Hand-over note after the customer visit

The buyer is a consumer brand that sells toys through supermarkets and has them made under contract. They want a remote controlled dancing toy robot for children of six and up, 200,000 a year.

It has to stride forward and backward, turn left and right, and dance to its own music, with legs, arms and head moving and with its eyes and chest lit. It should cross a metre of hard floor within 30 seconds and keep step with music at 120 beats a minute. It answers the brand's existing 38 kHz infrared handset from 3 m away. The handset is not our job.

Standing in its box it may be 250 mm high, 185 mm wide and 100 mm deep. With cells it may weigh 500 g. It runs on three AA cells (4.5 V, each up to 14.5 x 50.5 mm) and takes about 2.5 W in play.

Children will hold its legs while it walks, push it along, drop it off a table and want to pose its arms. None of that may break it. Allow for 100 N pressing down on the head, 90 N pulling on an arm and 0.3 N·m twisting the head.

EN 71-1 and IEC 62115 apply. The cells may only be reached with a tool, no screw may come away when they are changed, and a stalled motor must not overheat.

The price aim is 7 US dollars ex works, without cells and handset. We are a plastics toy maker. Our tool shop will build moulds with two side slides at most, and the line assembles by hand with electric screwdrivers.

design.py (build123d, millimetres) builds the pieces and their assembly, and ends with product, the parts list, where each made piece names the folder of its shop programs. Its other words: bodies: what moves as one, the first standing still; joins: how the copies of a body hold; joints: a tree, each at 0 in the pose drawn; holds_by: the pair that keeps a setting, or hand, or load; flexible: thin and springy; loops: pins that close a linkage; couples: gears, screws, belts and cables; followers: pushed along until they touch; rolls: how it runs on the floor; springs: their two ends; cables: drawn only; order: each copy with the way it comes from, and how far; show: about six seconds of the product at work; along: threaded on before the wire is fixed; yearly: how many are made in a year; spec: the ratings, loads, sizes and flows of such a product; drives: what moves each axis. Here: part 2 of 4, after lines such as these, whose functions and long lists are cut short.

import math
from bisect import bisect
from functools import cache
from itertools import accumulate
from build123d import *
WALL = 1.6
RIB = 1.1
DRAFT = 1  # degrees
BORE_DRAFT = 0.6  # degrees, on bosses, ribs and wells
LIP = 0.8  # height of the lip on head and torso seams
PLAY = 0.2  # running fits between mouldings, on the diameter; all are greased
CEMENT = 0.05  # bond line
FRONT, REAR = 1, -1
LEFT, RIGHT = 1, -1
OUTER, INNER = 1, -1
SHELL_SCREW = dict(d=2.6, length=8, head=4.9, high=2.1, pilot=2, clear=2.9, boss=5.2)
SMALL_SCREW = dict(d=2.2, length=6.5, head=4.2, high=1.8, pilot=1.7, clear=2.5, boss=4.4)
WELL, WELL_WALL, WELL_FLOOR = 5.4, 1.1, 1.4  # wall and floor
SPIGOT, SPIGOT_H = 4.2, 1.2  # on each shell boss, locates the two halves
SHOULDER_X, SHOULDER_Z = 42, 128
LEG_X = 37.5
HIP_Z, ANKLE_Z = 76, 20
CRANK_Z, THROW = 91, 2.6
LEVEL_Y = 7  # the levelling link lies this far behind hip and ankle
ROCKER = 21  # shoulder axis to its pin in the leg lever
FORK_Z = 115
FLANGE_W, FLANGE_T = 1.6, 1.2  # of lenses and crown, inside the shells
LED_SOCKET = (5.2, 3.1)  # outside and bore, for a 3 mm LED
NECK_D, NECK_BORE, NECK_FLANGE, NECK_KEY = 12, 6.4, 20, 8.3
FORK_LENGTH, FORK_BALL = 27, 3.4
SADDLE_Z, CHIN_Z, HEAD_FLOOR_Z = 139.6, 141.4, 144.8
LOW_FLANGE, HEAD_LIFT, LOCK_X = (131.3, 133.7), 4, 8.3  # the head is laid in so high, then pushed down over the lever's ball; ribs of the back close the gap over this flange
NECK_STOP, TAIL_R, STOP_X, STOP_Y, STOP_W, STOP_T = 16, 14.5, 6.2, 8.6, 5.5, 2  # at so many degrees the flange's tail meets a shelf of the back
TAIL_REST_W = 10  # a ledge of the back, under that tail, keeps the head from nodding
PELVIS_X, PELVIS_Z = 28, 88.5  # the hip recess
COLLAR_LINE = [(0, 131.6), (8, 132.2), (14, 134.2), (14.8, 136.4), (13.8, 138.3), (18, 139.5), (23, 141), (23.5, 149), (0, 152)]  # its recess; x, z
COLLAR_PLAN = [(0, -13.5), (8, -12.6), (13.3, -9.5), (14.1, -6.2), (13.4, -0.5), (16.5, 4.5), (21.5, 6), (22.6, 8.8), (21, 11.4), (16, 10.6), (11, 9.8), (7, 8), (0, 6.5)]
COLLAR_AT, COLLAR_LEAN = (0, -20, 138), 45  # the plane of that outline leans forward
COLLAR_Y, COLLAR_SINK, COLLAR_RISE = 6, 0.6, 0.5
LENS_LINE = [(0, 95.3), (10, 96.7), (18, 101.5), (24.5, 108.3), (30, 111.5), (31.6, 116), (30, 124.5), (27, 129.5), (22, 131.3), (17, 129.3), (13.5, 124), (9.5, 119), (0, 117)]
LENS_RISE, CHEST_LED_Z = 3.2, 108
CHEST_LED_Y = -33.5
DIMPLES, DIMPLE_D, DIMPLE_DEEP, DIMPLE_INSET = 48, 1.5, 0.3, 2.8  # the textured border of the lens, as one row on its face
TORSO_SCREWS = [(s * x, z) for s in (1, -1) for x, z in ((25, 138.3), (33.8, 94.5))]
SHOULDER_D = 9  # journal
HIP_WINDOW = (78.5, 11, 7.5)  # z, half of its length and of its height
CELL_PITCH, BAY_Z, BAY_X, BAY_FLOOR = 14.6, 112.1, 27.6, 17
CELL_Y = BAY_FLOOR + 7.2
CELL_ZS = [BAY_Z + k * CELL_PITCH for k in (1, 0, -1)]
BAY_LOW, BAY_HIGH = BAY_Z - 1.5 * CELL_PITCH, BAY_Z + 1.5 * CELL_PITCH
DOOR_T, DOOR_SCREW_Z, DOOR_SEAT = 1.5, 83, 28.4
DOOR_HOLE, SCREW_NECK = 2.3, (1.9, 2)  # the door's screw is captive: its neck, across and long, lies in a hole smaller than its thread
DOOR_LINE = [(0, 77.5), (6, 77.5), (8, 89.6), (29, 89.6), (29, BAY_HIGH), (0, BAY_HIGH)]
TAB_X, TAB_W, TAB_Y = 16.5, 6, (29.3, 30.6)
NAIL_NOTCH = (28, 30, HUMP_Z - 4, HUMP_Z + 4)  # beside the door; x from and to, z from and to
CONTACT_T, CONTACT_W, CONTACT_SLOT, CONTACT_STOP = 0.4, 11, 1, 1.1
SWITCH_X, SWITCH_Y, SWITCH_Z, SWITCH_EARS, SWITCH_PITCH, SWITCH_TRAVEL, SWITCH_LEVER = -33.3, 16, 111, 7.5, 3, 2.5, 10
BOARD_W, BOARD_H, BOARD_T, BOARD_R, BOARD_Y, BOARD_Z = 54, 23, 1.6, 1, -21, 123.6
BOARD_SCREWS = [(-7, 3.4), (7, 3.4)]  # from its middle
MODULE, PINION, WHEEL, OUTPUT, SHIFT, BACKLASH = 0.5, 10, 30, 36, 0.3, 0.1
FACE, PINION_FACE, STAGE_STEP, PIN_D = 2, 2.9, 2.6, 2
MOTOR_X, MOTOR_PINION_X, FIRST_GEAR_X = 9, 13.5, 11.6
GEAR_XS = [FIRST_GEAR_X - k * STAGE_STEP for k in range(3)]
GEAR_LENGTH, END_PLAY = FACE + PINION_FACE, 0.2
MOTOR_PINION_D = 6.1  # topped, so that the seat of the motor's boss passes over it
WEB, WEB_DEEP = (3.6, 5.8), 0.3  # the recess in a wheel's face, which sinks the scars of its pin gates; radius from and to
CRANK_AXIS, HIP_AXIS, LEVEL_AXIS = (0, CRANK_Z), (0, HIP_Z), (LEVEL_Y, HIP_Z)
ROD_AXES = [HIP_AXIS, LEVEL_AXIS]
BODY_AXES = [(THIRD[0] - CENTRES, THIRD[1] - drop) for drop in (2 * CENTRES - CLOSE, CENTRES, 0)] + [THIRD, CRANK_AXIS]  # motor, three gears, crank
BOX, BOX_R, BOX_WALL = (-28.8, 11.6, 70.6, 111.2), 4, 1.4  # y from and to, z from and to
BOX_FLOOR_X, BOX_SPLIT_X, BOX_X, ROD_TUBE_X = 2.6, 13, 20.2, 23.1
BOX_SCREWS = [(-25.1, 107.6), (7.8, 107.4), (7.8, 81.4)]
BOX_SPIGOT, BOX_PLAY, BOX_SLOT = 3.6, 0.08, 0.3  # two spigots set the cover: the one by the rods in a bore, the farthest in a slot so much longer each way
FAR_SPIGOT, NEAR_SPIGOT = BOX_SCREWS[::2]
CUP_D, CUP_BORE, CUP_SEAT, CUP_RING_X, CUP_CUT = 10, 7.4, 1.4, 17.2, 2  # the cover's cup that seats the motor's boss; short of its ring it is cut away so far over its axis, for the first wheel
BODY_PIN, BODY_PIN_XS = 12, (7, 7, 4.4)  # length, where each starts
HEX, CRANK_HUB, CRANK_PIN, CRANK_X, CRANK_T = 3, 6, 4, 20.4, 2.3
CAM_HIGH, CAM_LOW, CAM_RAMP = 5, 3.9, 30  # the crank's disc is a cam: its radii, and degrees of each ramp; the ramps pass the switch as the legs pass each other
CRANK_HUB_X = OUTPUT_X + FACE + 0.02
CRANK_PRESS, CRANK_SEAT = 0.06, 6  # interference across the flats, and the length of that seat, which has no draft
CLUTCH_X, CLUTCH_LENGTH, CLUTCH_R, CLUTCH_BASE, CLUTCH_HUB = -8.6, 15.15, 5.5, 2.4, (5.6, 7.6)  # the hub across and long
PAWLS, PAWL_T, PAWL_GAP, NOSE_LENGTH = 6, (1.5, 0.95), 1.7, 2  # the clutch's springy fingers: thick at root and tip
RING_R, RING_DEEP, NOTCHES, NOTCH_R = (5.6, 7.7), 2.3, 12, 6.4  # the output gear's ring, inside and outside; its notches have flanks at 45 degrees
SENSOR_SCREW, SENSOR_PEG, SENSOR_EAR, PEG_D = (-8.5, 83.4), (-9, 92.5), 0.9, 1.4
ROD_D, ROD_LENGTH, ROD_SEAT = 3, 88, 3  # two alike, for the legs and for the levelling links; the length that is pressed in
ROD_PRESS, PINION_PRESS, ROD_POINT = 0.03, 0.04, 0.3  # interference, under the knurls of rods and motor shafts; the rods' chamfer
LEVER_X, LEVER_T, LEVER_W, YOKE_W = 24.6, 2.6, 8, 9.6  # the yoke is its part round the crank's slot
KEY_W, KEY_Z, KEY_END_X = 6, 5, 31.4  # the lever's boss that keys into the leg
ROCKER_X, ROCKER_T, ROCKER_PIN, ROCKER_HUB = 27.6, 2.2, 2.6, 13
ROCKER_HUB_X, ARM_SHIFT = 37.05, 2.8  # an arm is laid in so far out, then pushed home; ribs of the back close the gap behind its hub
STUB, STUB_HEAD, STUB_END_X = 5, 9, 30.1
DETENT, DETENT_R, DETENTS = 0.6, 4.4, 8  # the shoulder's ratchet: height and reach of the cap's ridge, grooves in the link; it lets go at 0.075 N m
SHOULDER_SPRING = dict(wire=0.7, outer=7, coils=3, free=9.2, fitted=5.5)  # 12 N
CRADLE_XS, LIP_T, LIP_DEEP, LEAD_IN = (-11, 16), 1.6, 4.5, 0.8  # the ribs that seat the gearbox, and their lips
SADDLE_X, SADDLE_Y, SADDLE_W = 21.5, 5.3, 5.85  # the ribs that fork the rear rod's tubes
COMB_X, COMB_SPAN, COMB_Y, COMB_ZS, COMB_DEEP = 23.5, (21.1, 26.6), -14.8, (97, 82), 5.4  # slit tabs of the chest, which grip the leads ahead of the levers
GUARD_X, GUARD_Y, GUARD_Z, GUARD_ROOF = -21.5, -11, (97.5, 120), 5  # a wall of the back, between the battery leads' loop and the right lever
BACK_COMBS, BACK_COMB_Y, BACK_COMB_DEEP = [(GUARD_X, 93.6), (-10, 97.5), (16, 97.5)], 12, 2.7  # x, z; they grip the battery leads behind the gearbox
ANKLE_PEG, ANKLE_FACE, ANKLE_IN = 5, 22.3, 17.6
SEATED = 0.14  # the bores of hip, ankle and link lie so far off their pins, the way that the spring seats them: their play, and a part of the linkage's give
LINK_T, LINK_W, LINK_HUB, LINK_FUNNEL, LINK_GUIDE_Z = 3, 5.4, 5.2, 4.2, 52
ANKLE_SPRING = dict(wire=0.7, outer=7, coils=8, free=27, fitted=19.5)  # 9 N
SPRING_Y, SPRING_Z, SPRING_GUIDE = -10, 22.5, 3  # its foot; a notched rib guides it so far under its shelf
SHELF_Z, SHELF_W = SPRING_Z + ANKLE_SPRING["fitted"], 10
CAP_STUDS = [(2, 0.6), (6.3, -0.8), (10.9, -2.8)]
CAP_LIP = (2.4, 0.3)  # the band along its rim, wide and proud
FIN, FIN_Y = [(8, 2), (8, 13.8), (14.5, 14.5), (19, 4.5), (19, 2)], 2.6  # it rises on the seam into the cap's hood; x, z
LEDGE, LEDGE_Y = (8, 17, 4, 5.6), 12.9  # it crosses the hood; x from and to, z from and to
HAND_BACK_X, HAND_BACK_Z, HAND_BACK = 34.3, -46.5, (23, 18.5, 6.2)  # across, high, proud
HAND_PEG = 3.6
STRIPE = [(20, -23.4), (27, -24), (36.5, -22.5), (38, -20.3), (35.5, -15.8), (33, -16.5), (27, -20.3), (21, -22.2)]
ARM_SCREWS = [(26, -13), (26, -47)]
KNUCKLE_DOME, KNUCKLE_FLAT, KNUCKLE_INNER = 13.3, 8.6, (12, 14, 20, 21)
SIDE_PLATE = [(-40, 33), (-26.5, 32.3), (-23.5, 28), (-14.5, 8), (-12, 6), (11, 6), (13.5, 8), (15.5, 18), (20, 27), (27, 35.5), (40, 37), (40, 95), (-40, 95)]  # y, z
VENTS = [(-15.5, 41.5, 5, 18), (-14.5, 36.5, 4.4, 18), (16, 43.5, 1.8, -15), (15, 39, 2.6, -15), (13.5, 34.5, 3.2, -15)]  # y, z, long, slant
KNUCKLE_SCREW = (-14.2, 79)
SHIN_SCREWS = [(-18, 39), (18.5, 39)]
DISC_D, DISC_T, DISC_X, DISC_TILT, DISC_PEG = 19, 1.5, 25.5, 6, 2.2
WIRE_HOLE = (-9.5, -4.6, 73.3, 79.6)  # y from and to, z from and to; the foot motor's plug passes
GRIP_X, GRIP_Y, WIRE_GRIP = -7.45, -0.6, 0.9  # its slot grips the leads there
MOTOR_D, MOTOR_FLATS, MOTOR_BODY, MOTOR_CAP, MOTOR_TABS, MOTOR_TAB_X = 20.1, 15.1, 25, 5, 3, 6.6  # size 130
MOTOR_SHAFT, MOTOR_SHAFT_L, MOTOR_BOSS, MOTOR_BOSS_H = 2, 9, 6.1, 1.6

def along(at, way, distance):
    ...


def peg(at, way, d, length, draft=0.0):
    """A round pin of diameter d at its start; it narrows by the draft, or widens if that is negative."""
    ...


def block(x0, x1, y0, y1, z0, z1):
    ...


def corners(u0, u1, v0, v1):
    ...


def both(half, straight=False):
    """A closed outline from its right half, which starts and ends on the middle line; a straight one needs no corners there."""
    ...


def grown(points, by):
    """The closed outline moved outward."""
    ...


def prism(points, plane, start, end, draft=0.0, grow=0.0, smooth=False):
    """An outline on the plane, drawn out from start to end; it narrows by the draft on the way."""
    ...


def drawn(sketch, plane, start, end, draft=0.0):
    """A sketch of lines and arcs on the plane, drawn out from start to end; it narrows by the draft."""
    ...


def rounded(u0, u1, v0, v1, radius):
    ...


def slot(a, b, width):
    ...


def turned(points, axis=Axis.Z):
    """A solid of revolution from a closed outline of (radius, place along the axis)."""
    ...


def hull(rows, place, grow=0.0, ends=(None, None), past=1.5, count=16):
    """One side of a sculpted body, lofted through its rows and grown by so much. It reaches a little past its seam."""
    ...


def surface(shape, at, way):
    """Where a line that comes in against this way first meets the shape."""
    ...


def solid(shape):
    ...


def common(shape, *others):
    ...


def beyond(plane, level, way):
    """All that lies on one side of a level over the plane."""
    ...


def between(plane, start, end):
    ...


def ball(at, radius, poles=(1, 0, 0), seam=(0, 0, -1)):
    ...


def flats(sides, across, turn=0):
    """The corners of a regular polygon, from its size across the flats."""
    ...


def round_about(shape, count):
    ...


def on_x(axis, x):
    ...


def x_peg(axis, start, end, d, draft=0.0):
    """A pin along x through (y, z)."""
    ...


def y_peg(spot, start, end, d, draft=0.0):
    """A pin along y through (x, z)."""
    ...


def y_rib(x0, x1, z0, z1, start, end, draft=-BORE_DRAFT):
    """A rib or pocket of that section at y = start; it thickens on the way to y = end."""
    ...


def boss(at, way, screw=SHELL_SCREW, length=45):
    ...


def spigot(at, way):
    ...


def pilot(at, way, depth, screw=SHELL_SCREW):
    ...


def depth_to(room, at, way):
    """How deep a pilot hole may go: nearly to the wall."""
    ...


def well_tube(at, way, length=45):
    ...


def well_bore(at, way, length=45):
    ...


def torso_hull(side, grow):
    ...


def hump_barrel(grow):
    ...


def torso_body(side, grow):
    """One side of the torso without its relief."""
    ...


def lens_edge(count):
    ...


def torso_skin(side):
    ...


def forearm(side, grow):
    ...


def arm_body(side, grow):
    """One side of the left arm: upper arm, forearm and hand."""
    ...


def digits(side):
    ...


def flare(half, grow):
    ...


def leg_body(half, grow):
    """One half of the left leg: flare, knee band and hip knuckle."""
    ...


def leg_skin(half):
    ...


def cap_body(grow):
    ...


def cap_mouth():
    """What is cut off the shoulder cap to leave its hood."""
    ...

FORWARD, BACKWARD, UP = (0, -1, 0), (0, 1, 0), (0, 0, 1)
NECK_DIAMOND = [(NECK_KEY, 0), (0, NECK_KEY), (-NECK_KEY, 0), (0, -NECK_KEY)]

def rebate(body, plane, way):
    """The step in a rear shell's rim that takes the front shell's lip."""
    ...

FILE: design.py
@cache
def make_neck_post():
    """About the fork's height. It is open along one side, so that the head's wires are laid in with their plug on."""
    r, rim, foot, stop = NECK_D / 2, NECK_FLANGE / 2, 1.9, math.radians(NECK_STOP)
    levels = [(*LOW_FLANGE, TAIL_R), (SADDLE_Z + 0.05, CHIN_Z, rim), (HEAD_FLOOR_Z + 0.05, HEAD_FLOOR_Z + 1.8, rim)]
    profile = [(0, -foot - 0.3), (r, -foot - 0.1)]
    for low, high, reach in levels:
        lean = 0.035 * (reach - r)
        profile += [(r - 0.2 * (low > CHIN_Z), low - FORK_Z), (reach, low - FORK_Z + lean), (reach, high - FORK_Z - lean), (r - 0.2 * (high >= CHIN_Z), high - FORK_Z)]
    with BuildSketch() as waste:  # all of the lowest flange but its ring and its tail
        Circle(TAIL_R + 1)
        Circle(rim, mode=Mode.SUBTRACT)
        Polygon((-STOP_X / math.cos(stop), 0), (STOP_X / math.cos(stop), 0), (0, STOP_X / math.sin(stop)), align=None, mode=Mode.SUBTRACT)
    with BuildPart() as post:
        add(turned([*profile, (0, profile[-1][1] + 0.2)]))
        add(drawn(waste.sketch, Plane.XY, LOW_FLANGE[0] - FORK_Z - 1, LOW_FLANGE[1] - FORK_Z + 1), mode=Mode.SUBTRACT)
        add(prism(NECK_DIAMOND, Plane.XY, CHIN_Z - FORK_Z - 0.5, HEAD_FLOOR_Z - FORK_Z + 0.5))
        add(prism(corners(-4.2, 4.2, -foot, foot), Plane.YZ, 1, FORK_LENGTH, BORE_DRAFT))
        gap = FORK_BALL / 2 + PLAY / 2
        add(prism([(LEVER_X - 3, -gap), (30, -gap - 0.09), (30, gap + 0.09), (LEVER_X - 3, gap)], Plane.XY, -5, 5), mode=Mode.SUBTRACT)
        add(peg((0, 0, -5), UP, NECK_BORE, 45), mode=Mode.SUBTRACT)
        add(prism([(0, -NECK_BORE / 2), (0, NECK_BORE / 2), (-12, NECK_BORE / 2 + 0.2), (-12, -NECK_BORE / 2 - 0.2)], Plane.XY, -5, 40), mode=Mode.SUBTRACT)
    return solid(post.part)


# ======== Torso

TORSO_SEAM = [(x, 0, z) for x, z in TORSO_SCREWS]
BOARD_BOSSES = [(x, BOARD_Y, BOARD_Z + z) for x, z in BOARD_SCREWS]
SWITCH_BOSSES = [(SWITCH_X, SWITCH_Y, SWITCH_Z + way * SWITCH_EARS) for way in (1, -1)]


def torso_notches(grow=0.0):
    """Openings that the seam runs through: neck, shoulders and hips. Behind the lever the hip's window narrows to a fork, which carries the rear rod."""
    (z, long, high), fork = HIP_WINDOW, ROD_D / 2 + 0.05 + grow
    with BuildSketch() as window:
        with Locations((0, z)):
            Ellipse(long + grow, high + grow)
        Polygon(*corners(SADDLE_Y + grow, 2 * long, z - 2 * high, z + 2 * high), align=None, mode=Mode.SUBTRACT)
        Polygon((SADDLE_Y - 0.2, HIP_Z - fork - LEAD_IN), (LEVEL_Y - 0.9, HIP_Z - fork), (LEVEL_Y, HIP_Z - fork), (LEVEL_Y, HIP_Z + fork), (LEVEL_Y - 0.9, HIP_Z + fork), (SADDLE_Y - 0.2, HIP_Z + fork + LEAD_IN), align=None)
        with Locations(LEVEL_AXIS):
            Circle(fork)
    return [peg((0, 0, SADDLE_Z - WALL - 1), UP, NECK_D + PLAY + 2 * grow, 4),
            *(x_peg((0, SHOULDER_Z), hand * (SHOULDER_X - 3), hand * (SHOULDER_X + 1), SHOULDER_D + PLAY + 2 * grow) for hand in (LEFT, RIGHT)),
            *(drawn(window.sketch, Plane.YZ, hand * (PELVIS_X - WALL - 0.8), hand * (PELVIS_X + 1)) for hand in (LEFT, RIGHT))]


def lens_prism(grow):
    return prism(both(LENS_LINE), Plane.XZ, 12, 46, DRAFT, grow + 0.4, smooth=True)


def collar_recess():
    return prism(both(COLLAR_LINE), Plane.XZ, COLLAR_Y, 40, -DRAFT, -0.2, smooth=True) - peg((0, 0, 130), UP, NECK_FLANGE + 1, 30) - torso_hull(FRONT, -COLLAR_SINK)


def led_in(rib, corner, tip, face):
    """The rib with a lead-in at a corner of its tip; tip and face are the ways that the two sides of that corner look."""
    return rib - beyond(Plane(along(corner, face, -LEAD_IN), z_dir=Vector(tip) + Vector(face) * 2), 0, 1)


def cradle(x, low, high, face, side, lips):
    """A rib of the torso that bears on the gearbox at y = face; its lips reach over the gearbox, at (z, above or below)."""
    ribs = [y_rib(x - RIB / 2, x + RIB / 2, low, high, face, -side * 45)]
    for z, way in lips:
        lip = y_rib(x - LIP_T / 2, x + LIP_T / 2, *sorted((z + way * 0.12, z + way * LIP_DEEP)), face + side * 9, -side * 45)
        ribs.append(led_in(lip, (x, face + side * 9, z), (0, side, 0), (0, 0, -way)))
    return ribs


def slit(mouth, inward, across, deep):
    """A comb's slit, with a flared mouth."""
    half = WIRE_GRIP / 2
    return prism([(-half - 0.7, -0.1), (half + 0.7, -0.1), (half, 0.7), (half, deep), (-half, deep), (-half, 0.7)], Plane(mouth, across, Vector(across).cross(Vector(inward))), -RIB, RIB)


def locks():
    """Ribs of the back that keep arms and head pushed home, the shelves that stop the neck, and the ledge under its tail."""
    for hand in (LEFT, RIGHT):
        for way in (1, -1):
            z = SHOULDER_Z + way * (SHOULDER_D + PLAY + RIB + 0.1) / 2
            yield led_in(y_rib(*sorted((hand * (ROCKER_HUB_X + 0.2), hand * 45)), z - RIB / 2, z + RIB / 2, 0, 30), (hand * (ROCKER_HUB_X + 0.2), 0, z), FORWARD, (-hand, 0, 0))
        x, z = hand * LOCK_X, LOW_FLANGE[1] + 0.1
        yield led_in(y_rib(x - RIB / 2, x + RIB / 2, z, SADDLE_Z, 0, 30), (x, 0, z), FORWARD, (0, 0, -1))
        yield y_rib(*sorted((hand * (STOP_X + 0.05), hand * (STOP_X + STOP_W))), z + 0.1 - STOP_T, z + 0.1, STOP_Y, BAY_FLOOR)
    z = LOW_FLANGE[0]
    yield led_in(y_rib(-TAIL_REST_W / 2, TAIL_REST_W / 2, z - WALL, z, STOP_Y, BAY_FLOOR), (0, STOP_Y, z), FORWARD, UP)


def guard():
    (low, high), floor = GUARD_Z, BAY_FLOOR - 0.5
    return [y_rib(GUARD_X - RIB / 2, GUARD_X + RIB / 2, low, high, GUARD_Y, floor), y_rib(GUARD_X - GUARD_ROOF, GUARD_X, high - RIB, high, GUARD_Y, floor)]


def saddle(x):
    """A forked rib of the back, close by the hip: it passes the legs' load from the gearbox to the torso."""
    r = SADDLE_W / 2
    mouth = [(LEVEL_Y - 0.8, HIP_Z - r + 0.1), (SADDLE_Y - 0.5, HIP_Z - r - 0.7), (SADDLE_Y - 0.5, HIP_Z + r + 0.7), (LEVEL_Y - 0.8, HIP_Z + r - 0.1)]
    return (y_rib(x - RIB / 2, x + RIB / 2, 55, BAY_LOW - 0.5, SADDLE_Y, 45) - drawn(slot(HIP_AXIS, LEVEL_AXIS, SADDLE_W), Plane.YZ, x - 2, x + 2)
            - prism(mouth, Plane.YZ, x - 2, x + 2))


@cache
def make_torso_front():
    motor_y, motor_z = BODY_AXES[0]
    sleeve = MOTOR_FLATS / 2 + 0.1 + BOX_WALL + 0.1
    with BuildPart() as room:
        add(torso_body(FRONT, -WALL))
        add([boss(at, FORWARD) for at in TORSO_SEAM], mode=Mode.SUBTRACT)
        add([boss(at, FORWARD, SMALL_SCREW, 20) for at in BOARD_BOSSES], mode=Mode.SUBTRACT)
        add([y_rib(hand * 19 - RIB / 2, hand * 19 + RIB / 2, BOARD_Z + BOARD_H / 2 - 1.2, 145, BOARD_Y, -40) for hand in (LEFT, RIGHT)], mode=Mode.SUBTRACT)
        for rib in (*cradle(CRADLE_XS[0], motor_z - sleeve - 1, motor_z + sleeve + 1, motor_y - MOTOR_D / 2 - BOX_WALL - 0.25, FRONT, [(motor_z - sleeve, -1), (motor_z + sleeve, 1)]),
                    *cradle(CRADLE_XS[1], BOX[2] - 1, 92, BOX[0], FRONT, [(BOX[2], -1)]),
                    *(led_in(y_rib(*sorted((x, x + hand * LIP_T)), 74, top, y, -45), (x, y, top), BACKWARD, (-hand, 0, 0))
                      for hand, x, y, top in ((LEFT, BOX_X + 0.1, BOX[0] + 7, 90), (RIGHT, SLEEVE_X - 0.1, motor_y - MOTOR_D / 2 + 1.8, 88)))):  # the gearbox's seat
            add(rib, mode=Mode.SUBTRACT)
        add([y_rib(*sorted(hand * x for x in COMB_SPAN), z - RIB / 2, z + RIB / 2, COMB_Y, -45) - slit((hand * COMB_X, COMB_Y, z), FORWARD, (1, 0, 0), COMB_DEEP)
             for hand in (LEFT, RIGHT) for z in COMB_ZS], mode=Mode.SUBTRACT)
    with BuildPart() as shell:
        add(common(torso_skin(FRONT), beyond(Plane.XZ, 0, FRONT)))
        add(common(torso_body(FRONT, -WALL / 2 - 0.05), between(Plane.XZ, -LIP, 0.5)))  # lip
        add(room.part, mode=Mode.SUBTRACT)
        add(torso_notches(), mode=Mode.SUBTRACT)
        add(lens_prism(PLAY / 2) - torso_hull(FRONT, -WALL - 1), mode=Mode.SUBTRACT)
        add(collar_recess(), mode=Mode.SUBTRACT)
        add([spigot(at, FORWARD) for at in TORSO_SEAM])
        add([pilot(at, FORWARD, depth_to(torso_hull(FRONT, -WALL), at, FORWARD) - 1.5) for at in TORSO_SEAM], mode=Mode.SUBTRACT)
        add([pilot(at, FORWARD, depth_to(torso_hull(FRONT, -WALL), at, FORWARD), SMALL_SCREW) for at in BOARD_BOSSES], mode=Mode.SUBTRACT)
    return solid(shell.part)


def bay_pocket(grow=0.0):
    return y_rib(-BAY_X - grow, BAY_X + grow, BAY_LOW - grow, BAY_HIGH + grow, BAY_FLOOR - grow, 40)


def door_prism(grow):
    return prism(both(DOOR_LINE, True), Plane.XZ, -25, -40, grow=grow)


def door_cup(grow=0.0):
    return y_peg((0, DOOR_SCREW_Z), DOOR_SEAT - grow, 40, WELL + 2 * WELL_WALL + 0.4 + 2 * grow, -DRAFT)


def switch_pocket(grow=0.0):
    return y_rib(-48, SWITCH_X + 2 + grow, SWITCH_Z - 4 - grow, SWITCH_Z + 4 + grow, SWITCH_Y + WALL - grow, 40, -DRAFT)


def tab_windows(grow=0.0):
    return [y_rib(hand * TAB_X - TAB_W / 2 - 0.3 - grow, hand * TAB_X + TAB_W / 2 + 0.3 + grow, BAY_HIGH - 0.6, BAY_HIGH + 2.1 + grow, TAB_Y[1] + 0.1 + grow, BAY_FLOOR - WALL - 1, -3) for hand in (LEFT, RIGHT)]


def tag_windows(grow=0.0):
    """For the solder tags of the two end contacts."""
    return [block(hand * (BAY_X - 2 - grow), hand * (BAY_X + 0.05 + grow), BAY_FLOOR - 2, BAY_FLOOR + 2, z - 1.7 - grow, z + 1.7 + grow) for hand, z in ((RIGHT, CELL_ZS[0]), (LEFT, CELL_ZS[2]))]


def switch_slot(grow=0.0):
    return block(SWITCH_X - 1.5 - grow, SWITCH_X + 1.5 + grow, SWITCH_Y - 1, SWITCH_Y + WALL + 0.2, SWITCH_Z - 3 - grow, SWITCH_Z + 3 + grow)


@cache
def make_torso_rear():
    gaps = [BAY_Z + way * CELL_PITCH / 2 for way in (1, -1)]
    inner = BAY_X - CONTACT_SLOT
    with BuildPart() as bay:
        add(bay_pocket())
        add([y_rib(0.6 - inner, inner - 0.6, z - 0.6, z + 0.6, BAY_FLOOR + 3, BAY_FLOOR - 1) for z in gaps], mode=Mode.SUBTRACT)
        for hand, z in zip((RIGHT, LEFT), gaps):  # posts that hold the contact plates against the end walls
            add([y_rib(*sorted((hand * (inner - 1.3), hand * (inner - 0.12))), at - 1.6, at + 1.6, CELL_Y + 5, BAY_FLOOR - 1) for at in (BAY_LOW, *gaps, BAY_HIGH)], mode=Mode.SUBTRACT)
            add(block(hand * (inner - 0.6), hand * (BAY_X + 1), BAY_FLOOR - 1, CELL_Y - CONTACT_W / 2, BAY_LOW - 1, BAY_HIGH + 1), mode=Mode.SUBTRACT)
            add([y_rib(*sorted((hand * (inner - 0.5), hand * (BAY_X + 1))), at - CONTACT_STOP / 2, at + CONTACT_STOP / 2, CELL_Y + 4.8, BAY_FLOOR - 1) for at in (BAY_LOW, z, BAY_HIGH)], mode=Mode.SUBTRACT)
    with BuildPart() as room:
        add(torso_body(REAR, -WALL))
        add([well_tube(at, FORWARD) for at in TORSO_SEAM], mode=Mode.SUBTRACT)
        add([y_rib(x - 2.4, x + 2.4, PELVIS_Z + 1, z - 1, 0, 30) for x, z in TORSO_SCREWS if z < BAY_Z], mode=Mode.SUBTRACT)  # they tie the lower wells to the wall
        for fitting in (bay_pocket(1.3), y_rib(-33, 33, BAY_LOW - 2.6, 142, 26.5, 40), door_prism(1.2) - hump_barrel(-DOOR_T - 1.4), door_cup(1.3),
                        boss((0, DOOR_SEAT - 7.6, DOOR_SCREW_Z), BACKWARD, length=7), switch_pocket(WALL), *(boss(at, BACKWARD, SMALL_SCREW, 12) for at in SWITCH_BOSSES),
                        *(saddle(hand * SADDLE_X) for hand in (LEFT, RIGHT)), *cradle(CRADLE_XS[1], BOX[2] - 1, BACK_COMBS[-1][1] - 4, BOX[1], REAR, [(BOX[2], -1)]),
                        *cradle(CRADLE_XS[1], BACK_COMBS[-1][1] + 4, BOX[3] - BOX_R, BOX[1], REAR, []), *locks(),
                        *(y_rib(x - RIB / 2, x + RIB / 2, z - 2.2, z + 2.2, BACK_COMB_Y, BAY_FLOOR) - slit((x, BACK_COMB_Y, z), BACKWARD, UP, BACK_COMB_DEEP) for x, z in BACK_COMBS)):
            add(fitting, mode=Mode.SUBTRACT)
    with BuildPart() as shell:
        add(torso_skin(REAR))
        add(room.part, mode=Mode.SUBTRACT)
        add(beyond(Plane.XZ, 0, FRONT), mode=Mode.SUBTRACT)
        add(rebate(lambda grow: torso_body(REAR, grow), Plane.XZ, REAR), mode=Mode.SUBTRACT)
        add(torso_notches(), mode=Mode.SUBTRACT)
        add(guard())
        add([well_bore(at, FORWARD) for at in TORSO_SEAM], mode=Mode.SUBTRACT)
        add(door_prism(0.15) + prism(corners(*NAIL_NOTCH), Plane.XZ, -25, -40) - hump_barrel(-DOOR_T), mode=Mode.SUBTRACT)
        add([bay.part, door_cup(), switch_pocket()], mode=Mode.SUBTRACT)
        add([*tab_windows(), *tag_windows(), switch_slot()], mode=Mode.SUBTRACT)
        add([pilot(at, BACKWARD, 6.7, SMALL_SCREW) for at in SWITCH_BOSSES], mode=Mode.SUBTRACT)
        add(y_peg((0, DOOR_SCREW_Z), DOOR_SEAT + 1, DOOR_SEAT - 9, SHELL_SCREW["pilot"]), mode=Mode.SUBTRACT)
    return solid(shell.part)


@cache
def make_battery_door():
    with BuildPart() as door:
        add(common(door_prism(0), hump_barrel(0)) - hump_barrel(-DOOR_T + 0.02))
        add(common(y_peg((0, DOOR_SCREW_Z), DOOR_SEAT, 40, WELL + 2 * WELL_WALL, -DRAFT), hump_barrel(-0.5)))
        for hand in (LEFT, RIGHT):
            add(prism([(TAB_Y[0], BAY_HIGH - 1.6), (TAB_Y[0], BAY_HIGH + 1.3), (TAB_Y[1] - 0.4, BAY_HIGH + 1.7), (TAB_Y[1], BAY_HIGH + 1.7), (TAB_Y[1], BAY_HIGH), (TAB_Y[1] + 1.2, BAY_HIGH), (TAB_Y[1] + 1.2, BAY_HIGH - 2.6)],
                      Plane.YZ, hand * TAB_X - TAB_W / 2, hand * TAB_X + TAB_W / 2))
        add([y_peg((0, DOOR_SCREW_Z), DOOR_SEAT + WELL_FLOOR, 40, WELL, -DRAFT)], mode=Mode.SUBTRACT)
        add(y_peg((0, DOOR_SCREW_Z), DOOR_SEAT - 1, 40, DOOR_HOLE), mode=Mode.SUBTRACT)
        add([block(-10, 10, 20, 40, z - 0.6, z + 0.6) - hump_barrel(-0.4) for z in (94, 96.5, 99)], mode=Mode.SUBTRACT)  # grip
    return solid(door.part)


COLLAR = Pos(COLLAR_AT) * Rot(COLLAR_LEAN, 0, 0)


def under_collar(grow):
    """The chest as the collar sees it."""
    return torso_hull(FRONT, grow).moved(COLLAR.inverse())


@cache
def make_collar():
    with BuildPart() as collar:
        add(common(under_collar(COLLAR_RISE), prism(both(COLLAR_PLAN), Plane.XY, -12, 9, DRAFT, 0.2, smooth=True)))
        add(under_collar(-COLLAR_SINK + CEMENT), mode=Mode.SUBTRACT)
    return solid(collar.part)


@cache
def pillow():
    """The chest lens's face, which swells from its edge; solid toward the seam."""
    rim = [Vector(spot) for spot in lens_edge(240)]

    def swell(x, z):
        k = min(range(len(rim)), key=lambda i: math.hypot(rim[i].X - x, rim[i].Y - z))
        inward = (rim[(k + 1) % len(rim)] - rim[k - 1]).normalized().cross(Vector(x, z, 0) - rim[k]).Z
        return LENS_RISE * math.tanh((inward + 0.9) / 3.6)

    rows = []
    for z in range(93, 135, 2):
        half = [(x, surface(torso_hull(FRONT, 0), (x, 0, z), FORWARD).Y - swell(x, z)) for x in range(0, 35, 2)]
        rows.append([(x, y, z) for x, y in (*((-x, y) for x, y in half[:0:-1]), *half)])
    return Solid.extrude(Face.make_surface_from_array_of_points(rows, tol=0.08, min_deg=3), (0, 14, 0))


@cache
def make_chest_lens():
    under = -WALL - CEMENT
    with BuildPart() as room:
        add(common(pillow().translate((0, 1.5, 0)), lens_prism(-1.4)))
        add(torso_hull(FRONT, under - FLANGE_T))
        add(y_peg((0, CHEST_LED_Z), CHEST_LED_Y, -45, LED_SOCKET[0], -DRAFT), mode=Mode.SUBTRACT)
    with BuildPart() as lens:
        add(common(pillow(), lens_prism(0)))
        add(common(torso_hull(FRONT, under), lens_prism(FLANGE_W - 0.2)))  # flange
        add(room.part, mode=Mode.SUBTRACT)
        add(Compound([y_peg(spot, -20, -45, DIMPLE_D) for spot in grown(lens_edge(DIMPLES), -DIMPLE_INSET)]) - pillow().translate((0, DIMPLE_DEEP, 0)), mode=Mode.SUBTRACT)
        add(y_peg((0, CHEST_LED_Z), CHEST_LED_Y + 1, CHEST_LED_Y - 5.8, LED_SOCKET[1] + 0.05, BORE_DRAFT), mode=Mode.SUBTRACT)
    return solid(lens.part)


@cache
def make_board():
    with BuildPart() as board:
        with BuildSketch():
            RectangleRounded(BOARD_W, BOARD_H, BOARD_R)
            with Locations(*BOARD_SCREWS):
                Circle(SMALL_SCREW["clear"] / 2, mode=Mode.SUBTRACT)
        extrude(amount=BOARD_T)
    return board.part

# ======== Gears and body drive

@cache
def teeth(count, shift, topped=None):
    """The outline of an involute gear with a tooth on +x; it may be topped to a diameter."""
    pitch, angle = MODULE * count / 2, math.radians(20)
    base, tip, root = pitch * math.cos(angle), topped / 2 if topped else pitch + MODULE * (1 + shift), pitch - MODULE * (1.25 - shift)
    involute = lambda a: math.tan(a) - a
    half = lambda r: (MODULE * (math.pi / 2 + 2 * shift * math.tan(angle)) - BACKLASH / 2) / (2 * pitch) + involute(angle) - involute(math.acos(min(base / r, 1)))
    low = max(base, root + 0.1)
    edges = []
    for k in range(count):
        spot = lambda r, way, k=k: (r * math.cos(a := 2 * math.pi * k / count + way * half(r)), r * math.sin(a))
        middle = (low + tip) / 2
        edges += [Edge.make_line(spot(root, -1), spot(low, -1)), Edge.make_three_point_arc(spot(low, -1), spot(middle, -1), spot(tip, -1)), Edge.make_line(spot(tip, -1), spot(tip, 1)),
                  Edge.make_three_point_arc(spot(tip, 1), spot(middle, 1), spot(low, 1)), Edge.make_line(spot(low, 1), spot(root, 1)), Edge.make_line(spot(root, 1), spot(root, -1, k + 1))]
    return Face(Wire(edges))


def bore(d, low, high, lead=0.25, draft=0.0):
    """A hole along z with a lead-in at both mouths; with draft it widens from its middle."""
    r = d / 2 + (high - low) / 2 * math.tan(math.radians(draft))
    waist = [(d / 2, (low + high) / 2)] if draft else []
    return turned([(0, low), (r + lead, low), (r, low + lead), *waist, (r, high - lead), (r + lead, high), (0, high)])


def web_recess(face):
    inner, outer = WEB
    return turned([(inner - WEB_DEEP, face), (inner, face - WEB_DEEP), (outer, face - WEB_DEEP), (outer + WEB_DEEP, face)])


@cache
def make_motor_pinion():
    with BuildPart() as pinion:
        extrude(teeth(PINION, SHIFT, MOTOR_PINION_D), 2 * FACE, dir=UP)
        add(bore(MOTOR_SHAFT - PINION_PRESS, 0, 2 * FACE), mode=Mode.SUBTRACT)  # pressed on
    return pinion.part


@cache
def make_compound_gear():
    with BuildPart() as gear:
        extrude(teeth(PINION, SHIFT), PINION_FACE, dir=UP)
        extrude(teeth(WHEEL, -SHIFT).translate((0, 0, PINION_FACE)), FACE, dir=UP)
        add([bore(PIN_D + 0.12, 0, GEAR_LENGTH), web_recess(GEAR_LENGTH)], mode=Mode.SUBTRACT)
    return gear.part


def vee(apex, low, high, flat):
    """A nose or notch on +x, with flanks at 45 degrees."""
    root = CLUTCH_R - 0.4
    return prism([(root, root - apex), (apex - flat / 2, -flat / 2), (apex - flat / 2, flat / 2), (root, apex - root)], Plane.XY, low, high)


@cache
def make_output_gear():
    """It turns freely over the crankshaft's corners, and drives it through the clutch, whose noses lie in the notches of its ring."""
    (inner, outer), hub = RING_R, RING_DEEP + 0.7
    with BuildPart() as gear:
        extrude(teeth(OUTPUT, -SHIFT), FACE, dir=UP)
        add(turned([(inner, 0), (inner, 0.3 - RING_DEEP), (inner + 0.3, -RING_DEEP), (outer, -RING_DEEP), (outer, 0)]))
        add(round_about(vee(NOTCH_R, -RING_DEEP, 0, 0.1), NOTCHES), mode=Mode.SUBTRACT)
        add(peg((0, 0, -hub), UP, CRANK_HUB, hub))
        add([bore(HEX / math.cos(math.pi / 6) + 0.12, -hub, FACE), web_recess(FACE)], mode=Mode.SUBTRACT)
    return gear.part


PAWL_BORE = (CLUTCH_R - 0.15 - PAWL_T[0], CLUTCH_R - PAWL_T[1])  # radius at root and tip


@cache
def make_clutch():
    """Its fingers bend inward to let go, so nothing slides on the shaft or pushes along it. At rest they are hardly bent, and don't creep."""
    (hub, reach), (root, tip) = CLUTCH_HUB, PAWL_BORE
    with BuildPart() as clutch:
        add(turned([(0, 0), (CLUTCH_R - 0.18, 0), (CLUTCH_R, CLUTCH_LENGTH), (tip, CLUTCH_LENGTH), (root, CLUTCH_BASE), (hub / 2, CLUTCH_BASE), (hub / 2 - 0.06, reach), (0, reach)]))
        gap = prism(corners(root - 0.3, CLUTCH_R + 1, -PAWL_GAP / 2, PAWL_GAP / 2), Plane.XY, 0, CLUTCH_LENGTH, BORE_DRAFT)
        add(round_about(gap.rotate(Axis.Z, 180 / PAWLS), PAWLS), mode=Mode.SUBTRACT)
        add(round_about(vee(NOTCH_R + 0.04, CLUTCH_LENGTH - NOSE_LENGTH, CLUTCH_LENGTH, 0.3), PAWLS))
        add(prism(flats(6, HEX + 0.06), Plane.XY, -1, reach + 1), mode=Mode.SUBTRACT)
        add(peg((0, 0, 0), UP, HEX + 0.9, 0.5, 45), mode=Mode.SUBTRACT)  # lead-in
    return clutch.part


def coil(spring):
    with BuildPart() as sleeve:
        with BuildSketch():
            Circle(spring["outer"] / 2)
            Circle(spring["outer"] / 2 - spring["wire"], mode=Mode.SUBTRACT)
        extrude(amount=spring["fitted"])
    return sleeve.part


@cache
def make_crankshaft():
    """Cut from drawn hexagon bar."""
    with BuildPart() as shaft:
        with BuildSketch():
            RegularPolygon(HEX / 2, 6, major_radius=False)
        extrude(amount=CRANK_X, both=True)
    return shaft.part


RAMP = [(r * math.cos(a), r * math.sin(a)) for r, a in ((CAM_HIGH, math.radians(90 - CAM_RAMP / 2)), (CAM_LOW, math.radians(90 + CAM_RAMP / 2)))]  # its two ends


@cache
def make_crank():
    """About the inner face of its cam. Its hub is the crankshaft's journal, and is pressed on the end of the hexagon."""
    hub, pin = CRANK_X - CRANK_HUB_X, LEVER_X + LEVER_T / 2 - CRANK_X + 0.1
    (high_x, high_y), (low_x, low_y) = RAMP
    with BuildPart() as crank:
        add(turned([(0, -hub), (CRANK_HUB / 2 - 0.35, -hub), (CRANK_HUB / 2 - 0.1, -hub + 0.3), (CRANK_HUB / 2 + 0.02, 0), (0, 0)]))
        with BuildSketch():
            with BuildLine():
                ThreePointArc((high_x, -high_y), (CAM_HIGH, 0), (high_x, high_y))
                ThreePointArc((low_x, low_y), (-CAM_LOW, 0), (low_x, -low_y))
                for way in (1, -1):
                    Line((high_x, way * high_y), (low_x, way * low_y))
            make_face()
        extrude(amount=CRANK_T)
        with Locations((THROW, 0, 0.5)):
            Cylinder(CRANK_PIN / 2, pin - 0.5, align=(Align.CENTER, Align.CENTER, Align.MIN))
        chamfer(crank.edges().group_by(Axis.Z)[-1], 0.5)
        add(prism(flats(6, HEX - CRANK_PRESS), Plane.XY, 0, -CRANK_SEAT - 1), mode=Mode.SUBTRACT)
        add(prism(flats(6, HEX - CRANK_PRESS), Plane.XY, -CRANK_SEAT, -hub - 1, -1.2), mode=Mode.SUBTRACT)  # it leads the shaft to the seat
        add(peg((0, 0, -hub), UP, HEX + 0.9, 0.6, 40), mode=Mode.SUBTRACT)  # lead-in
    return crank.part


@cache
def make_hip_rod():
    """Hardened and tempered; knurled where the gear case grips it."""
    with BuildPart() as rod:
        Cylinder(ROD_D / 2, ROD_LENGTH)
        chamfer(rod.edges().filter_by(GeomType.CIRCLE), ROD_POINT)
    return rod.part


def motor_section(axis, grow):
    with BuildSketch() as can:
        with Locations(axis):
            Circle(MOTOR_D / 2 + grow)
            Rectangle(MOTOR_D + 2 * grow + 1, MOTOR_FLATS + 2 * grow, mode=Mode.INTERSECT)
    return can.sketch


def box_outline(grow):
    y0, y1, z0, z1 = BOX
    return rounded(y0 - grow, y1 + grow, z0 - grow, z1 + grow, BOX_R + grow)


SLEEVE_X = MOTOR_X - MOTOR_BODY - BOX_WALL - 0.05
CLUTCH_BARREL_X = -CRANK_HUB_X - 1


def case_body(grow):
    """The gear case: a tray, with a sleeve for the motor and a barrel for the clutch."""
    with BuildPart() as case:
        add(drawn(box_outline(grow), Plane.YZ, BOX_SPLIT_X - grow, BOX_FLOOR_X - grow, BORE_DRAFT))
        add(drawn(motor_section(BODY_AXES[0], 0.27 + BOX_WALL + grow), Plane.YZ, BOX_FLOOR_X + BOX_WALL + 0.2, SLEEVE_X - grow, BORE_DRAFT))
        add(x_peg(CRANK_AXIS, BOX_FLOOR_X + BOX_WALL + 0.3, CLUTCH_BARREL_X - BOX_WALL - grow, 2 * (CLUTCH_R + 0.35 + BOX_WALL + grow), BORE_DRAFT))
    return case.part


@cache
def make_gear_case():
    motor_y, motor_z = BODY_AXES[0]
    with BuildPart() as room:
        add(case_body(-BOX_WALL))
        add([x_peg(axis, x - END_PLAY, 0, 4.2, -BORE_DRAFT) for axis, x in zip(BODY_AXES[1:4], GEAR_XS)], mode=Mode.SUBTRACT)
        add([x_peg(axis, BOX_SPLIT_X, 0, SMALL_SCREW["boss"] + 0.6, -BORE_DRAFT) for axis in BOX_SCREWS], mode=Mode.SUBTRACT)
    with BuildPart() as case:
        add(case_body(0))
        add(x_peg(CRANK_AXIS, CLUTCH_BARREL_X - 0.5, -BOX_X, CRANK_HUB + 3.2, BORE_DRAFT))
        add([x_peg(axis, BOX_FLOOR_X + 0.5, -ROD_TUBE_X, ROD_D + 3.2, BORE_DRAFT) for axis in ROD_AXES])
        add(prism(corners(0, LEVEL_Y, HIP_Z - 0.7, HIP_Z + 0.7), Plane.YZ, 0.5 - ROD_TUBE_X, BOX_FLOOR_X + 0.5, -BORE_DRAFT))  # web between the tubes
        add(prism(corners(-0.7, 0.7, HIP_Z, CRANK_Z), Plane.YZ, 0.5 - BOX_X, BOX_FLOOR_X + 0.6, -BORE_DRAFT))  # web that ties them to the clutch's barrel
        add(room.part, mode=Mode.SUBTRACT)
        add([x_peg(axis, BOX_SPLIT_X - 0.5, BOX_SPLIT_X + 1, BOX_SPIGOT) for axis in (NEAR_SPIGOT, FAR_SPIGOT)])
        add(x_peg(CRANK_AXIS, CLUTCH_BARREL_X + 1, -BOX_X - 1, CRANK_HUB + PLAY + 0.3, BORE_DRAFT), mode=Mode.SUBTRACT)
        for axis in ROD_AXES:  # the rods are pressed into the tubes' ends
            add([x_peg(axis, BOX_FLOOR_X + 2, -ROD_TUBE_X + ROD_SEAT, ROD_D + 0.75, BORE_DRAFT), x_peg(axis, -ROD_TUBE_X + 6, -ROD_TUBE_X - 1, ROD_D - ROD_PRESS)], mode=Mode.SUBTRACT)
        add([x_peg(axis, x - 0.1, BOX_SPLIT_X, PIN_D + 0.02) for axis, x in zip(BODY_AXES[1:4], BODY_PIN_XS)], mode=Mode.SUBTRACT)
        add([pilot(on_x(axis, BOX_SPLIT_X), (-1, 0, 0), BOX_SPLIT_X - BOX_FLOOR_X - BOX_WALL, SMALL_SCREW) for axis in BOX_SCREWS], mode=Mode.SUBTRACT)
        add(drawn(slot((motor_y - 5.5, motor_z), (motor_y + 5.5, motor_z), 6.6), Plane.YZ, SLEEVE_X - 1, SLEEVE_X + 3), mode=Mode.SUBTRACT)  # for the terminals
    return solid(case.part)


def cover_body(grow):
    return drawn(box_outline(grow), Plane.YZ, BOX_SPLIT_X + grow, BOX_X + grow, BORE_DRAFT)


COVER_SEAT_X = BOX_SPLIT_X + 2.2


def cup_cut():
    """What is cut off the motor's cup to clear the first wheel; its floor leans for the mould."""
    top = BODY_AXES[0][1] + CUP_CUT
    return prism([(CUP_RING_X, top), (CUP_RING_X, top + CUP_D), (CUP_RING_X - 10, top + CUP_D), (CUP_RING_X - 10, top - 0.6)], Plane.XZ, 0, 30)


def cup_bore(grow=0.0):
    return x_peg(BODY_AXES[0], MOTOR_X + CUP_SEAT, BOX_X + 1, CUP_BORE + 2 * grow, -BORE_DRAFT)


@cache
def make_gear_cover():
    ends = [GEAR_XS[0] + GEAR_LENGTH + END_PLAY] * 2 + [GEAR_XS[1] + GEAR_LENGTH + 2 * END_PLAY]
    with BuildPart() as room:
        add(cover_body(-BOX_WALL))
        for x, d in ((BOX_SPLIT_X, 5.6), (COVER_SEAT_X - 1, 6.8)):
            add([x_peg(axis, x, BOX_X, d, -BORE_DRAFT) for axis in BOX_SCREWS], mode=Mode.SUBTRACT)
        add([x_peg(axis, x, BOX_X, 4.2, -BORE_DRAFT) for axis, x in zip(BODY_AXES[1:4], ends)], mode=Mode.SUBTRACT)
        add(x_peg(CRANK_AXIS, ends[2] + 0.5, BOX_X, CRANK_HUB + 2.8, -BORE_DRAFT), mode=Mode.SUBTRACT)
        add(boss(on_x(SENSOR_SCREW, BOX_SPLIT_X + 0.4), (1, 0, 0), SMALL_SCREW, 7), mode=Mode.SUBTRACT)
    with BuildPart() as cover:
        add(cover_body(0))
        chamfer(cover.faces().sort_by(Axis.X)[-1].edges(), 0.5)
        add(beyond(Plane((BOX_X - 0.7, BOX[0] + 1.2, BOX[2] + 1.9), z_dir=(4, -7, -6)), 0, 1), mode=Mode.SUBTRACT)  # this corner clears the belly
        add([x_peg(axis, BOX_X - 0.5, ROD_TUBE_X, ROD_D + 2.8, BORE_DRAFT) for axis in ROD_AXES])
        add(room.part, mode=Mode.SUBTRACT)
        for (y, z), x, (dy, dz) in ((BODY_AXES[2], GEAR_XS[1], (0, 2.2)), (BODY_AXES[3], GEAR_XS[2], (0, 2.2))):  # thrust pegs that reach past the next wheel
            add(x_peg((y + dy, z + dz), BOX_X - 0.5, x + GEAR_LENGTH + END_PLAY, 2.3, BORE_DRAFT))
        add(x_peg(BODY_AXES[0], MOTOR_X + 0.02, BOX_X - 0.5, CUP_D, -BORE_DRAFT) - cup_cut())  # it centres the motor by its boss, and holds it in
        add([cup_bore(), bore(MOTOR_BOSS + 0.1, 0, CUP_SEAT + 1).moved(on_axis(BODY_AXES[0], MOTOR_X))], mode=Mode.SUBTRACT)
        add([pilot(on_x(SENSOR_SCREW, BOX_X), (-1, 0, 0), 6, SMALL_SCREW), x_peg(SENSOR_PEG, BOX_X - 2, BOX_X + 1, PEG_D + 0.05)], mode=Mode.SUBTRACT)
        add(x_peg(CRANK_AXIS, BOX_SPLIT_X + 1, BOX_X + 1, CRANK_HUB + PLAY + 0.2, BORE_DRAFT), mode=Mode.SUBTRACT)
        add([x_peg(axis, BOX_X - 2, ROD_TUBE_X + 1, ROD_D + 0.18, BORE_DRAFT) for axis in ROD_AXES], mode=Mode.SUBTRACT)
        add([x_peg(axis, BOX_X - BOX_WALL - 0.1, BOX_X - BOX_WALL + 0.6, ROD_D + 1.2, 45) for axis in ROD_AXES], mode=Mode.SUBTRACT)  # lead-in
        add([x_peg(axis, BOX_SPLIT_X, x + BODY_PIN + 0.1, PIN_D + 0.02) for axis, x in zip(BODY_AXES[1:4], BODY_PIN_XS)], mode=Mode.SUBTRACT)
        slot_end = tuple(along(FAR_SPIGOT, (Vector(NEAR_SPIGOT) - Vector(FAR_SPIGOT)).normalized(), BOX_SLOT))[:2]
        with BuildSketch(Plane.YZ.offset(BOX_SPLIT_X)):
            SlotCenterPoint(FAR_SPIGOT, slot_end, BOX_SPIGOT + BOX_PLAY)
            with Locations(NEAR_SPIGOT):
                Circle((BOX_SPIGOT + BOX_PLAY) / 2)
        extrude(amount=1.1, both=True, mode=Mode.SUBTRACT)
        for axis in BOX_SCREWS:
            add([x_peg(axis, BOX_SPLIT_X, BOX_X, SMALL_SCREW["clear"]), x_peg(axis, COVER_SEAT_X, BOX_X + 1, 4.6, -BORE_DRAFT)], mode=Mode.SUBTRACT)
    return solid(cover.part)


@cache
def make_leg_lever():
    """About the hip axis, y up. The crank pin rocks it; it swings the leg and the arm of its side. The left one's ball turns the neck; the right one's is idle."""
    crank, pin, top = CRANK_Z - HIP_Z, SHOULDER_Z - HIP_Z - ROCKER, FORK_Z - HIP_Z
    with BuildPart() as lever:
        with BuildSketch():
            SlotCenterPoint((0, (pin + 1.3) / 2), (0, pin + 1.3), LEVER_W - 1.6)
            Polygon((-2.9, pin + 2.2), (2.9, pin + 2.2), (1.25, top - 2.2), (-1.25, top - 2.2), align=None)  # gusset under the ball
            SlotCenterPoint((0, crank / 2), (0, crank), LEVER_W)
            SlotCenterPoint((0, crank), (0, crank + THROW + 0.4), YOKE_W)
        extrude(amount=LEVER_T / 2, both=True)
        add(peg((0, pin + 3, 0), BACKWARD, LEVER_T - 0.2, top - pin - 3))
        add(ball((0, top, 0), FORK_BALL / 2, BACKWARD, (1, 0, 0)))
        add(drawn(slot((0, 0), (0, KEY_Z), KEY_W + 0.06), Plane.XY, 0, KEY_END_X - LEVER_X, BORE_DRAFT))
        with BuildSketch():
            SlotCenterPoint((0, crank), (0, crank + THROW + 0.4), CRANK_PIN + PLAY)
            SlotCenterPoint((0, pin + 0.6), (0, pin + 1.8), ROCKER_PIN + PLAY)
            with Locations((0, KEY_Z)):
                Circle(SMALL_SCREW["pilot"] / 2)
        extrude(amount=10, both=True, mode=Mode.SUBTRACT)
        add(bore(ROD_D + PLAY, -LEVER_T / 2, KEY_END_X - LEVER_X).translate((0, -SEATED, 0)), mode=Mode.SUBTRACT)
    return solid(lever.part)


ROCKER_SEAT_X = STUB_END_X + SHOULDER_SPRING["fitted"]


def ridge(level, grow=0.0):
    """The shoulder's ratchet tooth: it lies along y and points to -z, with flanks at 45 degrees."""
    high = DETENT + grow
    return prism([(-high - 0.5, level + 0.4), (-0.1, level - high), (0.1, level - high), (high + 0.5, level + 0.4)], Plane.XZ, -DETENT_R - 10 * grow, DETENT_R + 10 * grow)


@cache
def make_arm_link():
    """About the shoulder axis, from its inner face, y up: the arm's journal with the ratchet's grooves on its end, and a rocker whose pin runs in the leg lever."""
    flange, end, seat = ROCKER_HUB_X - ROCKER_X, SHOULDER_X - ROCKER_X, ROCKER_SEAT_X - ROCKER_X
    r, pin = ROCKER_HUB / 2, ROCKER_X - LEVER_X + LEVER_T / 2 - 0.1
    with BuildPart() as link:
        with BuildSketch():
            Circle(r + 0.4)
            Polygon((-5, 0), (-2.8, -ROCKER), (2.8, -ROCKER), (5, 0), align=None)
            with Locations((0, -ROCKER)):
                Circle(2.8)
        extrude(amount=ROCKER_T)
        add(turned([(0, 1), (r + 0.15, 1), (r, flange), (SHOULDER_D / 2 + 0.04, flange), (SHOULDER_D / 2 - 0.02, end), (0, end)]))
        add(peg((0, -ROCKER, 1), (0, 0, -1), ROCKER_PIN + 0.04, pin + 1, BORE_DRAFT))
        chamfer(link.edges().group_by(Axis.Z)[0], 0.4)
        add([peg((0, 0, -1), UP, ROCKER_HUB - 2.8, seat + 1, DRAFT), bore(STUB + PLAY, seat, end)], mode=Mode.SUBTRACT)
        add(round_about(ridge(end, 0.03), DETENTS)[:DETENTS // 2], mode=Mode.SUBTRACT)
    return solid(link.part)


# ======== Arms

STUB_HEAD_X, STUB_IN = 2 * WALL + 0.1, SHOULDER_X - STUB_END_X


@cache
def make_shoulder_stub():
    """Its head lies inside the arm and its square keys the cap. Its shank turns in the link, where a spring under its screw draws the cap's ridge into the grooves."""
    with BuildPart() as stub:
        add(prism(flats(4, STUB, 45), Plane.XY, STUB_HEAD_X + 0.5, 0.3, 0.5, 0.04))
        add(prism(flats(4, STUB_HEAD, 45), Plane.XY, STUB_HEAD_X, STUB_HEAD_X + WALL))
        add(peg((0, 0, 0.5), (0, 0, -1), STUB, STUB_IN + 0.5, BORE_DRAFT))
        add(bore(SHELL_SCREW["pilot"] - 0.05, -STUB_IN, STUB_HEAD_X + WALL, draft=BORE_DRAFT), mode=Mode.SUBTRACT)
    return stub.part


def make_shoulder_spring():
    return coil(SHOULDER_SPRING)


def cap_square(grow=0.0):
    return prism(flats(4, STUB + 0.15 + 2 * grow, 45), Plane.YZ, -1, 2 * WALL + 1)


@cache
def make_shoulder_cap():
    with BuildPart() as cap:
        add(cap_body(0))
        add(common(cap_body(CAP_LIP[1]), *(cap_mouth().rotate(Axis.Z, way * 2).translate((-CAP_LIP[0], 0, 0)) for way in (1, -1))))
        add([common(y_peg(stud, -25, 25, 2.6), cap_body(0.5)) for stud in CAP_STUDS])
        add(turned([(0, -0.1), (20, 0.6), (20, -3), (0, -3)], Axis.X), mode=Mode.SUBTRACT)
        add(ridge(0).moved(on_axis((0, 0), 0, 90)))
        add(cap_body(-WALL), mode=Mode.SUBTRACT)
        add([cap_mouth(), cap_square()], mode=Mode.SUBTRACT)
    return solid(cap.part)


ARM_SEAM = [(x, 0, z) for x, z in ARM_SCREWS]


def arm_notches(grow=0.0):
    return [cap_square(grow), x_peg((0, HAND_BACK_Z), HAND_BACK_X - WALL - 0.6, HAND_BACK_X + 1, HAND_PEG + 2 * CEMENT + 2 * grow)]


@cache
def arm_half(side):
    room = arm_body(side, -WALL)
    with BuildPart() as half:
        add(arm_body(side, 0))
        add([body for body, _ in digits(side)])
        add([prism(FIN, Plane.XZ, side * FIN_Y, -side, -DRAFT), y_rib(*LEDGE, -side * LEDGE_Y, side)])
        if side == FRONT:
            add(common(forearm(side, 0.5), prism(STRIPE, Plane.XZ, 2, 20, smooth=True)))
        add(room.cut(*((boss if side == FRONT else well_tube)(at, FORWARD) for at in ARM_SEAM)), mode=Mode.SUBTRACT)
        add(beyond(Plane.XZ, 0, -side), mode=Mode.SUBTRACT)
        add(arm_notches(), mode=Mode.SUBTRACT)
        if side == FRONT:
            add([spigot(at, FORWARD) for at in ARM_SEAM])
            add([pilot(at, FORWARD, depth_to(room, at, FORWARD)) for at in ARM_SEAM], mode=Mode.SUBTRACT)
        else:
            add([well_bore(at, FORWARD) for at in ARM_SEAM], mode=Mode.SUBTRACT)
    return solid(half.part)


def mirrored(part):
    with BuildPart() as other:
        add(part)
        mirror(about=Plane.YZ, mode=Mode.REPLACE)
    return other.part


def make_left_arm_front():
    return arm_half(FRONT)


def make_left_arm_rear():
    return arm_half(REAR)


def make_right_arm_front():
    return mirrored(arm_half(FRONT))


def make_right_arm_rear():
    return mirrored(arm_half(REAR))


def hand_back_body(grow):
    across, high, proud = HAND_BACK
    rows = [(y, -across / 2, across / 2, depth, 3.2) for y, depth in ((-high / 2, proud - 1), (1, proud), (high / 2, proud - 0.5))]
    return hull(rows, lambda y, x, z: Vector(x, y, z), grow, ((6.5, 2.4), (5.5, 2.5)), past=0.6, count=21)


@cache
def make_hand_back():
    with BuildPart() as back:
        add(hand_back_body(0))
        add(hand_back_body(-1.4), mode=Mode.SUBTRACT)
        add(beyond(Plane.XY, 0, -1), mode=Mode.SUBTRACT)
        add(peg((0, 0, -WALL), UP, HAND_PEG - 0.04, WALL + HAND_BACK[2] - 1, -BORE_DRAFT))
        add(peg((0, 0, -WALL - 1), UP, HAND_PEG - 2, WALL + HAND_BACK[2] - 0.7), mode=Mode.SUBTRACT)
    return solid(back.part)


# ======== Legs

def leg_screws(half):
    """Seam points and ways of the screws whose wells, and whose bosses, lie in this half of the left leg."""
    knuckle, shin = [((0, *KNUCKLE_SCREW), (-1, 0, 0))], [((0, *spot), (1, 0, 0)) for spot in SHIN_SCREWS]
    return (knuckle, shin) if half == OUTER else (shin, knuckle)


def side_plate(half, grow=0.0):
    """What is kept of the flare: it arches over toe and heel, and reaches down beside the shoe."""
    return prism(SIDE_PLATE, Plane.YZ, -half * 3, half * 35, -BORE_DRAFT, grow - 0.2)


def disc_plane(half, lift=0.0):
    tilt = math.radians(DISC_TILT)
    return Plane((half * DISC_X, 0, ANKLE_Z), (0, half, 0), (half * math.cos(tilt), 0, math.sin(tilt))).offset(lift)


def key_pocket(grow=0.0):
    return drawn(slot((0, HIP_Z), (0, HIP_Z + KEY_Z), KEY_W + 0.15 + 2 * grow), Plane.YZ, -KNUCKLE_FLAT - 1, KEY_END_X - LEG_X + grow, BORE_DRAFT)


def knuckle_lug(half):
    y, z = KNUCKLE_SCREW
    wide, long = (WELL + 2, SPIGOT_H + WELL_FLOOR) if half == OUTER else (6.4, KNUCKLE_FLAT - 0.3)
    return drawn(slot((y + 4, z - 1.5), (y, z), wide), Plane.YZ, -half * 0.5, half * long, DRAFT)


def spring_seat(half):
    """The shelf that the ankle's spring bears on, its gusset, and a notched rib that guides the spring."""
    def rib(y0, y1, z0, z1):
        return prism(corners(y0, y1, z0, z1), Plane.YZ, 0, half * 26, -BORE_DRAFT)
    front, rear, guide = SPRING_Y - SHELF_W / 2 - 1, SPRING_Y + SHELF_W / 2, SHELF_Z - SPRING_GUIDE
    notch = peg((0, SPRING_Y, guide - 3), UP, ANKLE_SPRING["outer"] + 2 * PLAY, 4)
    return [rib(front, rear, SHELF_Z + 0.03, SHELF_Z + RIB), rib(SPRING_Y - RIB / 2, SPRING_Y + RIB / 2, SHELF_Z + 0.5, SHELF_Z + 5), rib(front, rear, guide - RIB, guide) - notch]


def link_slot(grow=0.0):
    """The link's hub lies in it, flush with the knuckle's inner face, so that the rear rod finds the eye."""
    y = LEVEL_Y - 0.05
    return slot((y, HIP_Z - 1.3), (y, HIP_Z + 1.3), LINK_HUB + 2 * PLAY + 2 * grow)


def wire_hole(grow=0.0):
    y0, y1, z0, z1 = WIRE_HOLE
    return rounded(y0 - grow, y1 + grow, z0 - grow, z1 + grow, 0.5)


@cache
def leg_half(half):
    wells, bosses = leg_screws(half)
    ankle, out = (0, ANKLE_Z), (half, 0, 0)
    with BuildPart() as room:
        add(leg_body(half, -WALL))
        add([*(well_tube(*screw) for screw in wells), *(boss(*screw) for screw in bosses)], mode=Mode.SUBTRACT)
        add([x_peg(ankle, half * ANKLE_IN, half * 28, ANKLE_PEG - 0.05, -BORE_DRAFT), x_peg(ankle, half * (ANKLE_FACE + PLAY), half * 28, ANKLE_PEG + 2.4)], mode=Mode.SUBTRACT)
        add(x_peg((LEVEL_Y, LINK_GUIDE_Z), half * (LINK_T / 2 + PLAY), half * 18, 2.8, -BORE_DRAFT), mode=Mode.SUBTRACT)  # guides the levelling link
        add(spring_seat(half), mode=Mode.SUBTRACT)
        add(x_peg(HIP_AXIS, 0.5, 16, ROD_D + 2.4, -BORE_DRAFT) if half == OUTER else key_pocket(1.3), mode=Mode.SUBTRACT)
    with BuildPart() as leg:
        add(leg_skin(half))
        add(knuckle_lug(half))
        add(x_peg(ankle, half * 20, half * 30, DISC_D - 0.4) - beyond(disc_plane(half), 0, 1))
        add(room.part, mode=Mode.SUBTRACT)
        add(side_plate(half), mode=Mode.INTERSECT)
        add(beyond(Plane.YZ, 0, -half), mode=Mode.SUBTRACT)
        add([spigot(*screw) for screw in bosses])
        add([pilot(at, way, depth_to(flare(half, -WALL), at, way) - 1 if half == OUTER else KNUCKLE_FLAT - 1.6) for at, way in bosses], mode=Mode.SUBTRACT)
        add([well_bore(*screw) for screw in wells], mode=Mode.SUBTRACT)
        add(x_peg(ankle, half * (DISC_X - 4.5), half * 30, DISC_PEG + CEMENT, -BORE_DRAFT), mode=Mode.SUBTRACT)
        if half == OUTER:
            add([x_peg((0, HIP_Z - SEATED), 0, ROD_LENGTH / 2 - LEG_X + 1, ROD_D + 0.34, BORE_DRAFT), x_peg((0, HIP_Z - SEATED), 0.4, 1, ROD_D + 1.3, 45)], mode=Mode.SUBTRACT)
            with BuildSketch(Plane.YZ.offset(13)):
                for y, z, long, slant in VENTS:
                    with Locations((y, z)):
                        SlotOverall(long, 1.4, rotation=slant)
            add(common(extrude(amount=15, mode=Mode.PRIVATE), leg_body(half, 1.2)) - flare(half, -0.5), mode=Mode.SUBTRACT)
        else:  # for the lever and its screw, the two rods and the foot's wires
            add(key_pocket(), mode=Mode.SUBTRACT)
            with BuildSketch(Plane.YZ.offset(-KNUCKLE_FLAT - 1)):
                with Locations(HIP_AXIS):
                    Circle(ROD_D / 2 + PLAY)
                with Locations((0, HIP_Z + KEY_Z)):
                    Circle(SMALL_SCREW["clear"] / 2)
                add([link_slot(), wire_hole()])
            extrude(amount=5.5, mode=Mode.SUBTRACT)
    return solid(leg.part)


def make_left_leg_outer():
    return leg_half(OUTER)


def make_left_leg_inner():
    return leg_half(INNER)


def make_right_leg_outer():
    return mirrored(leg_half(OUTER))
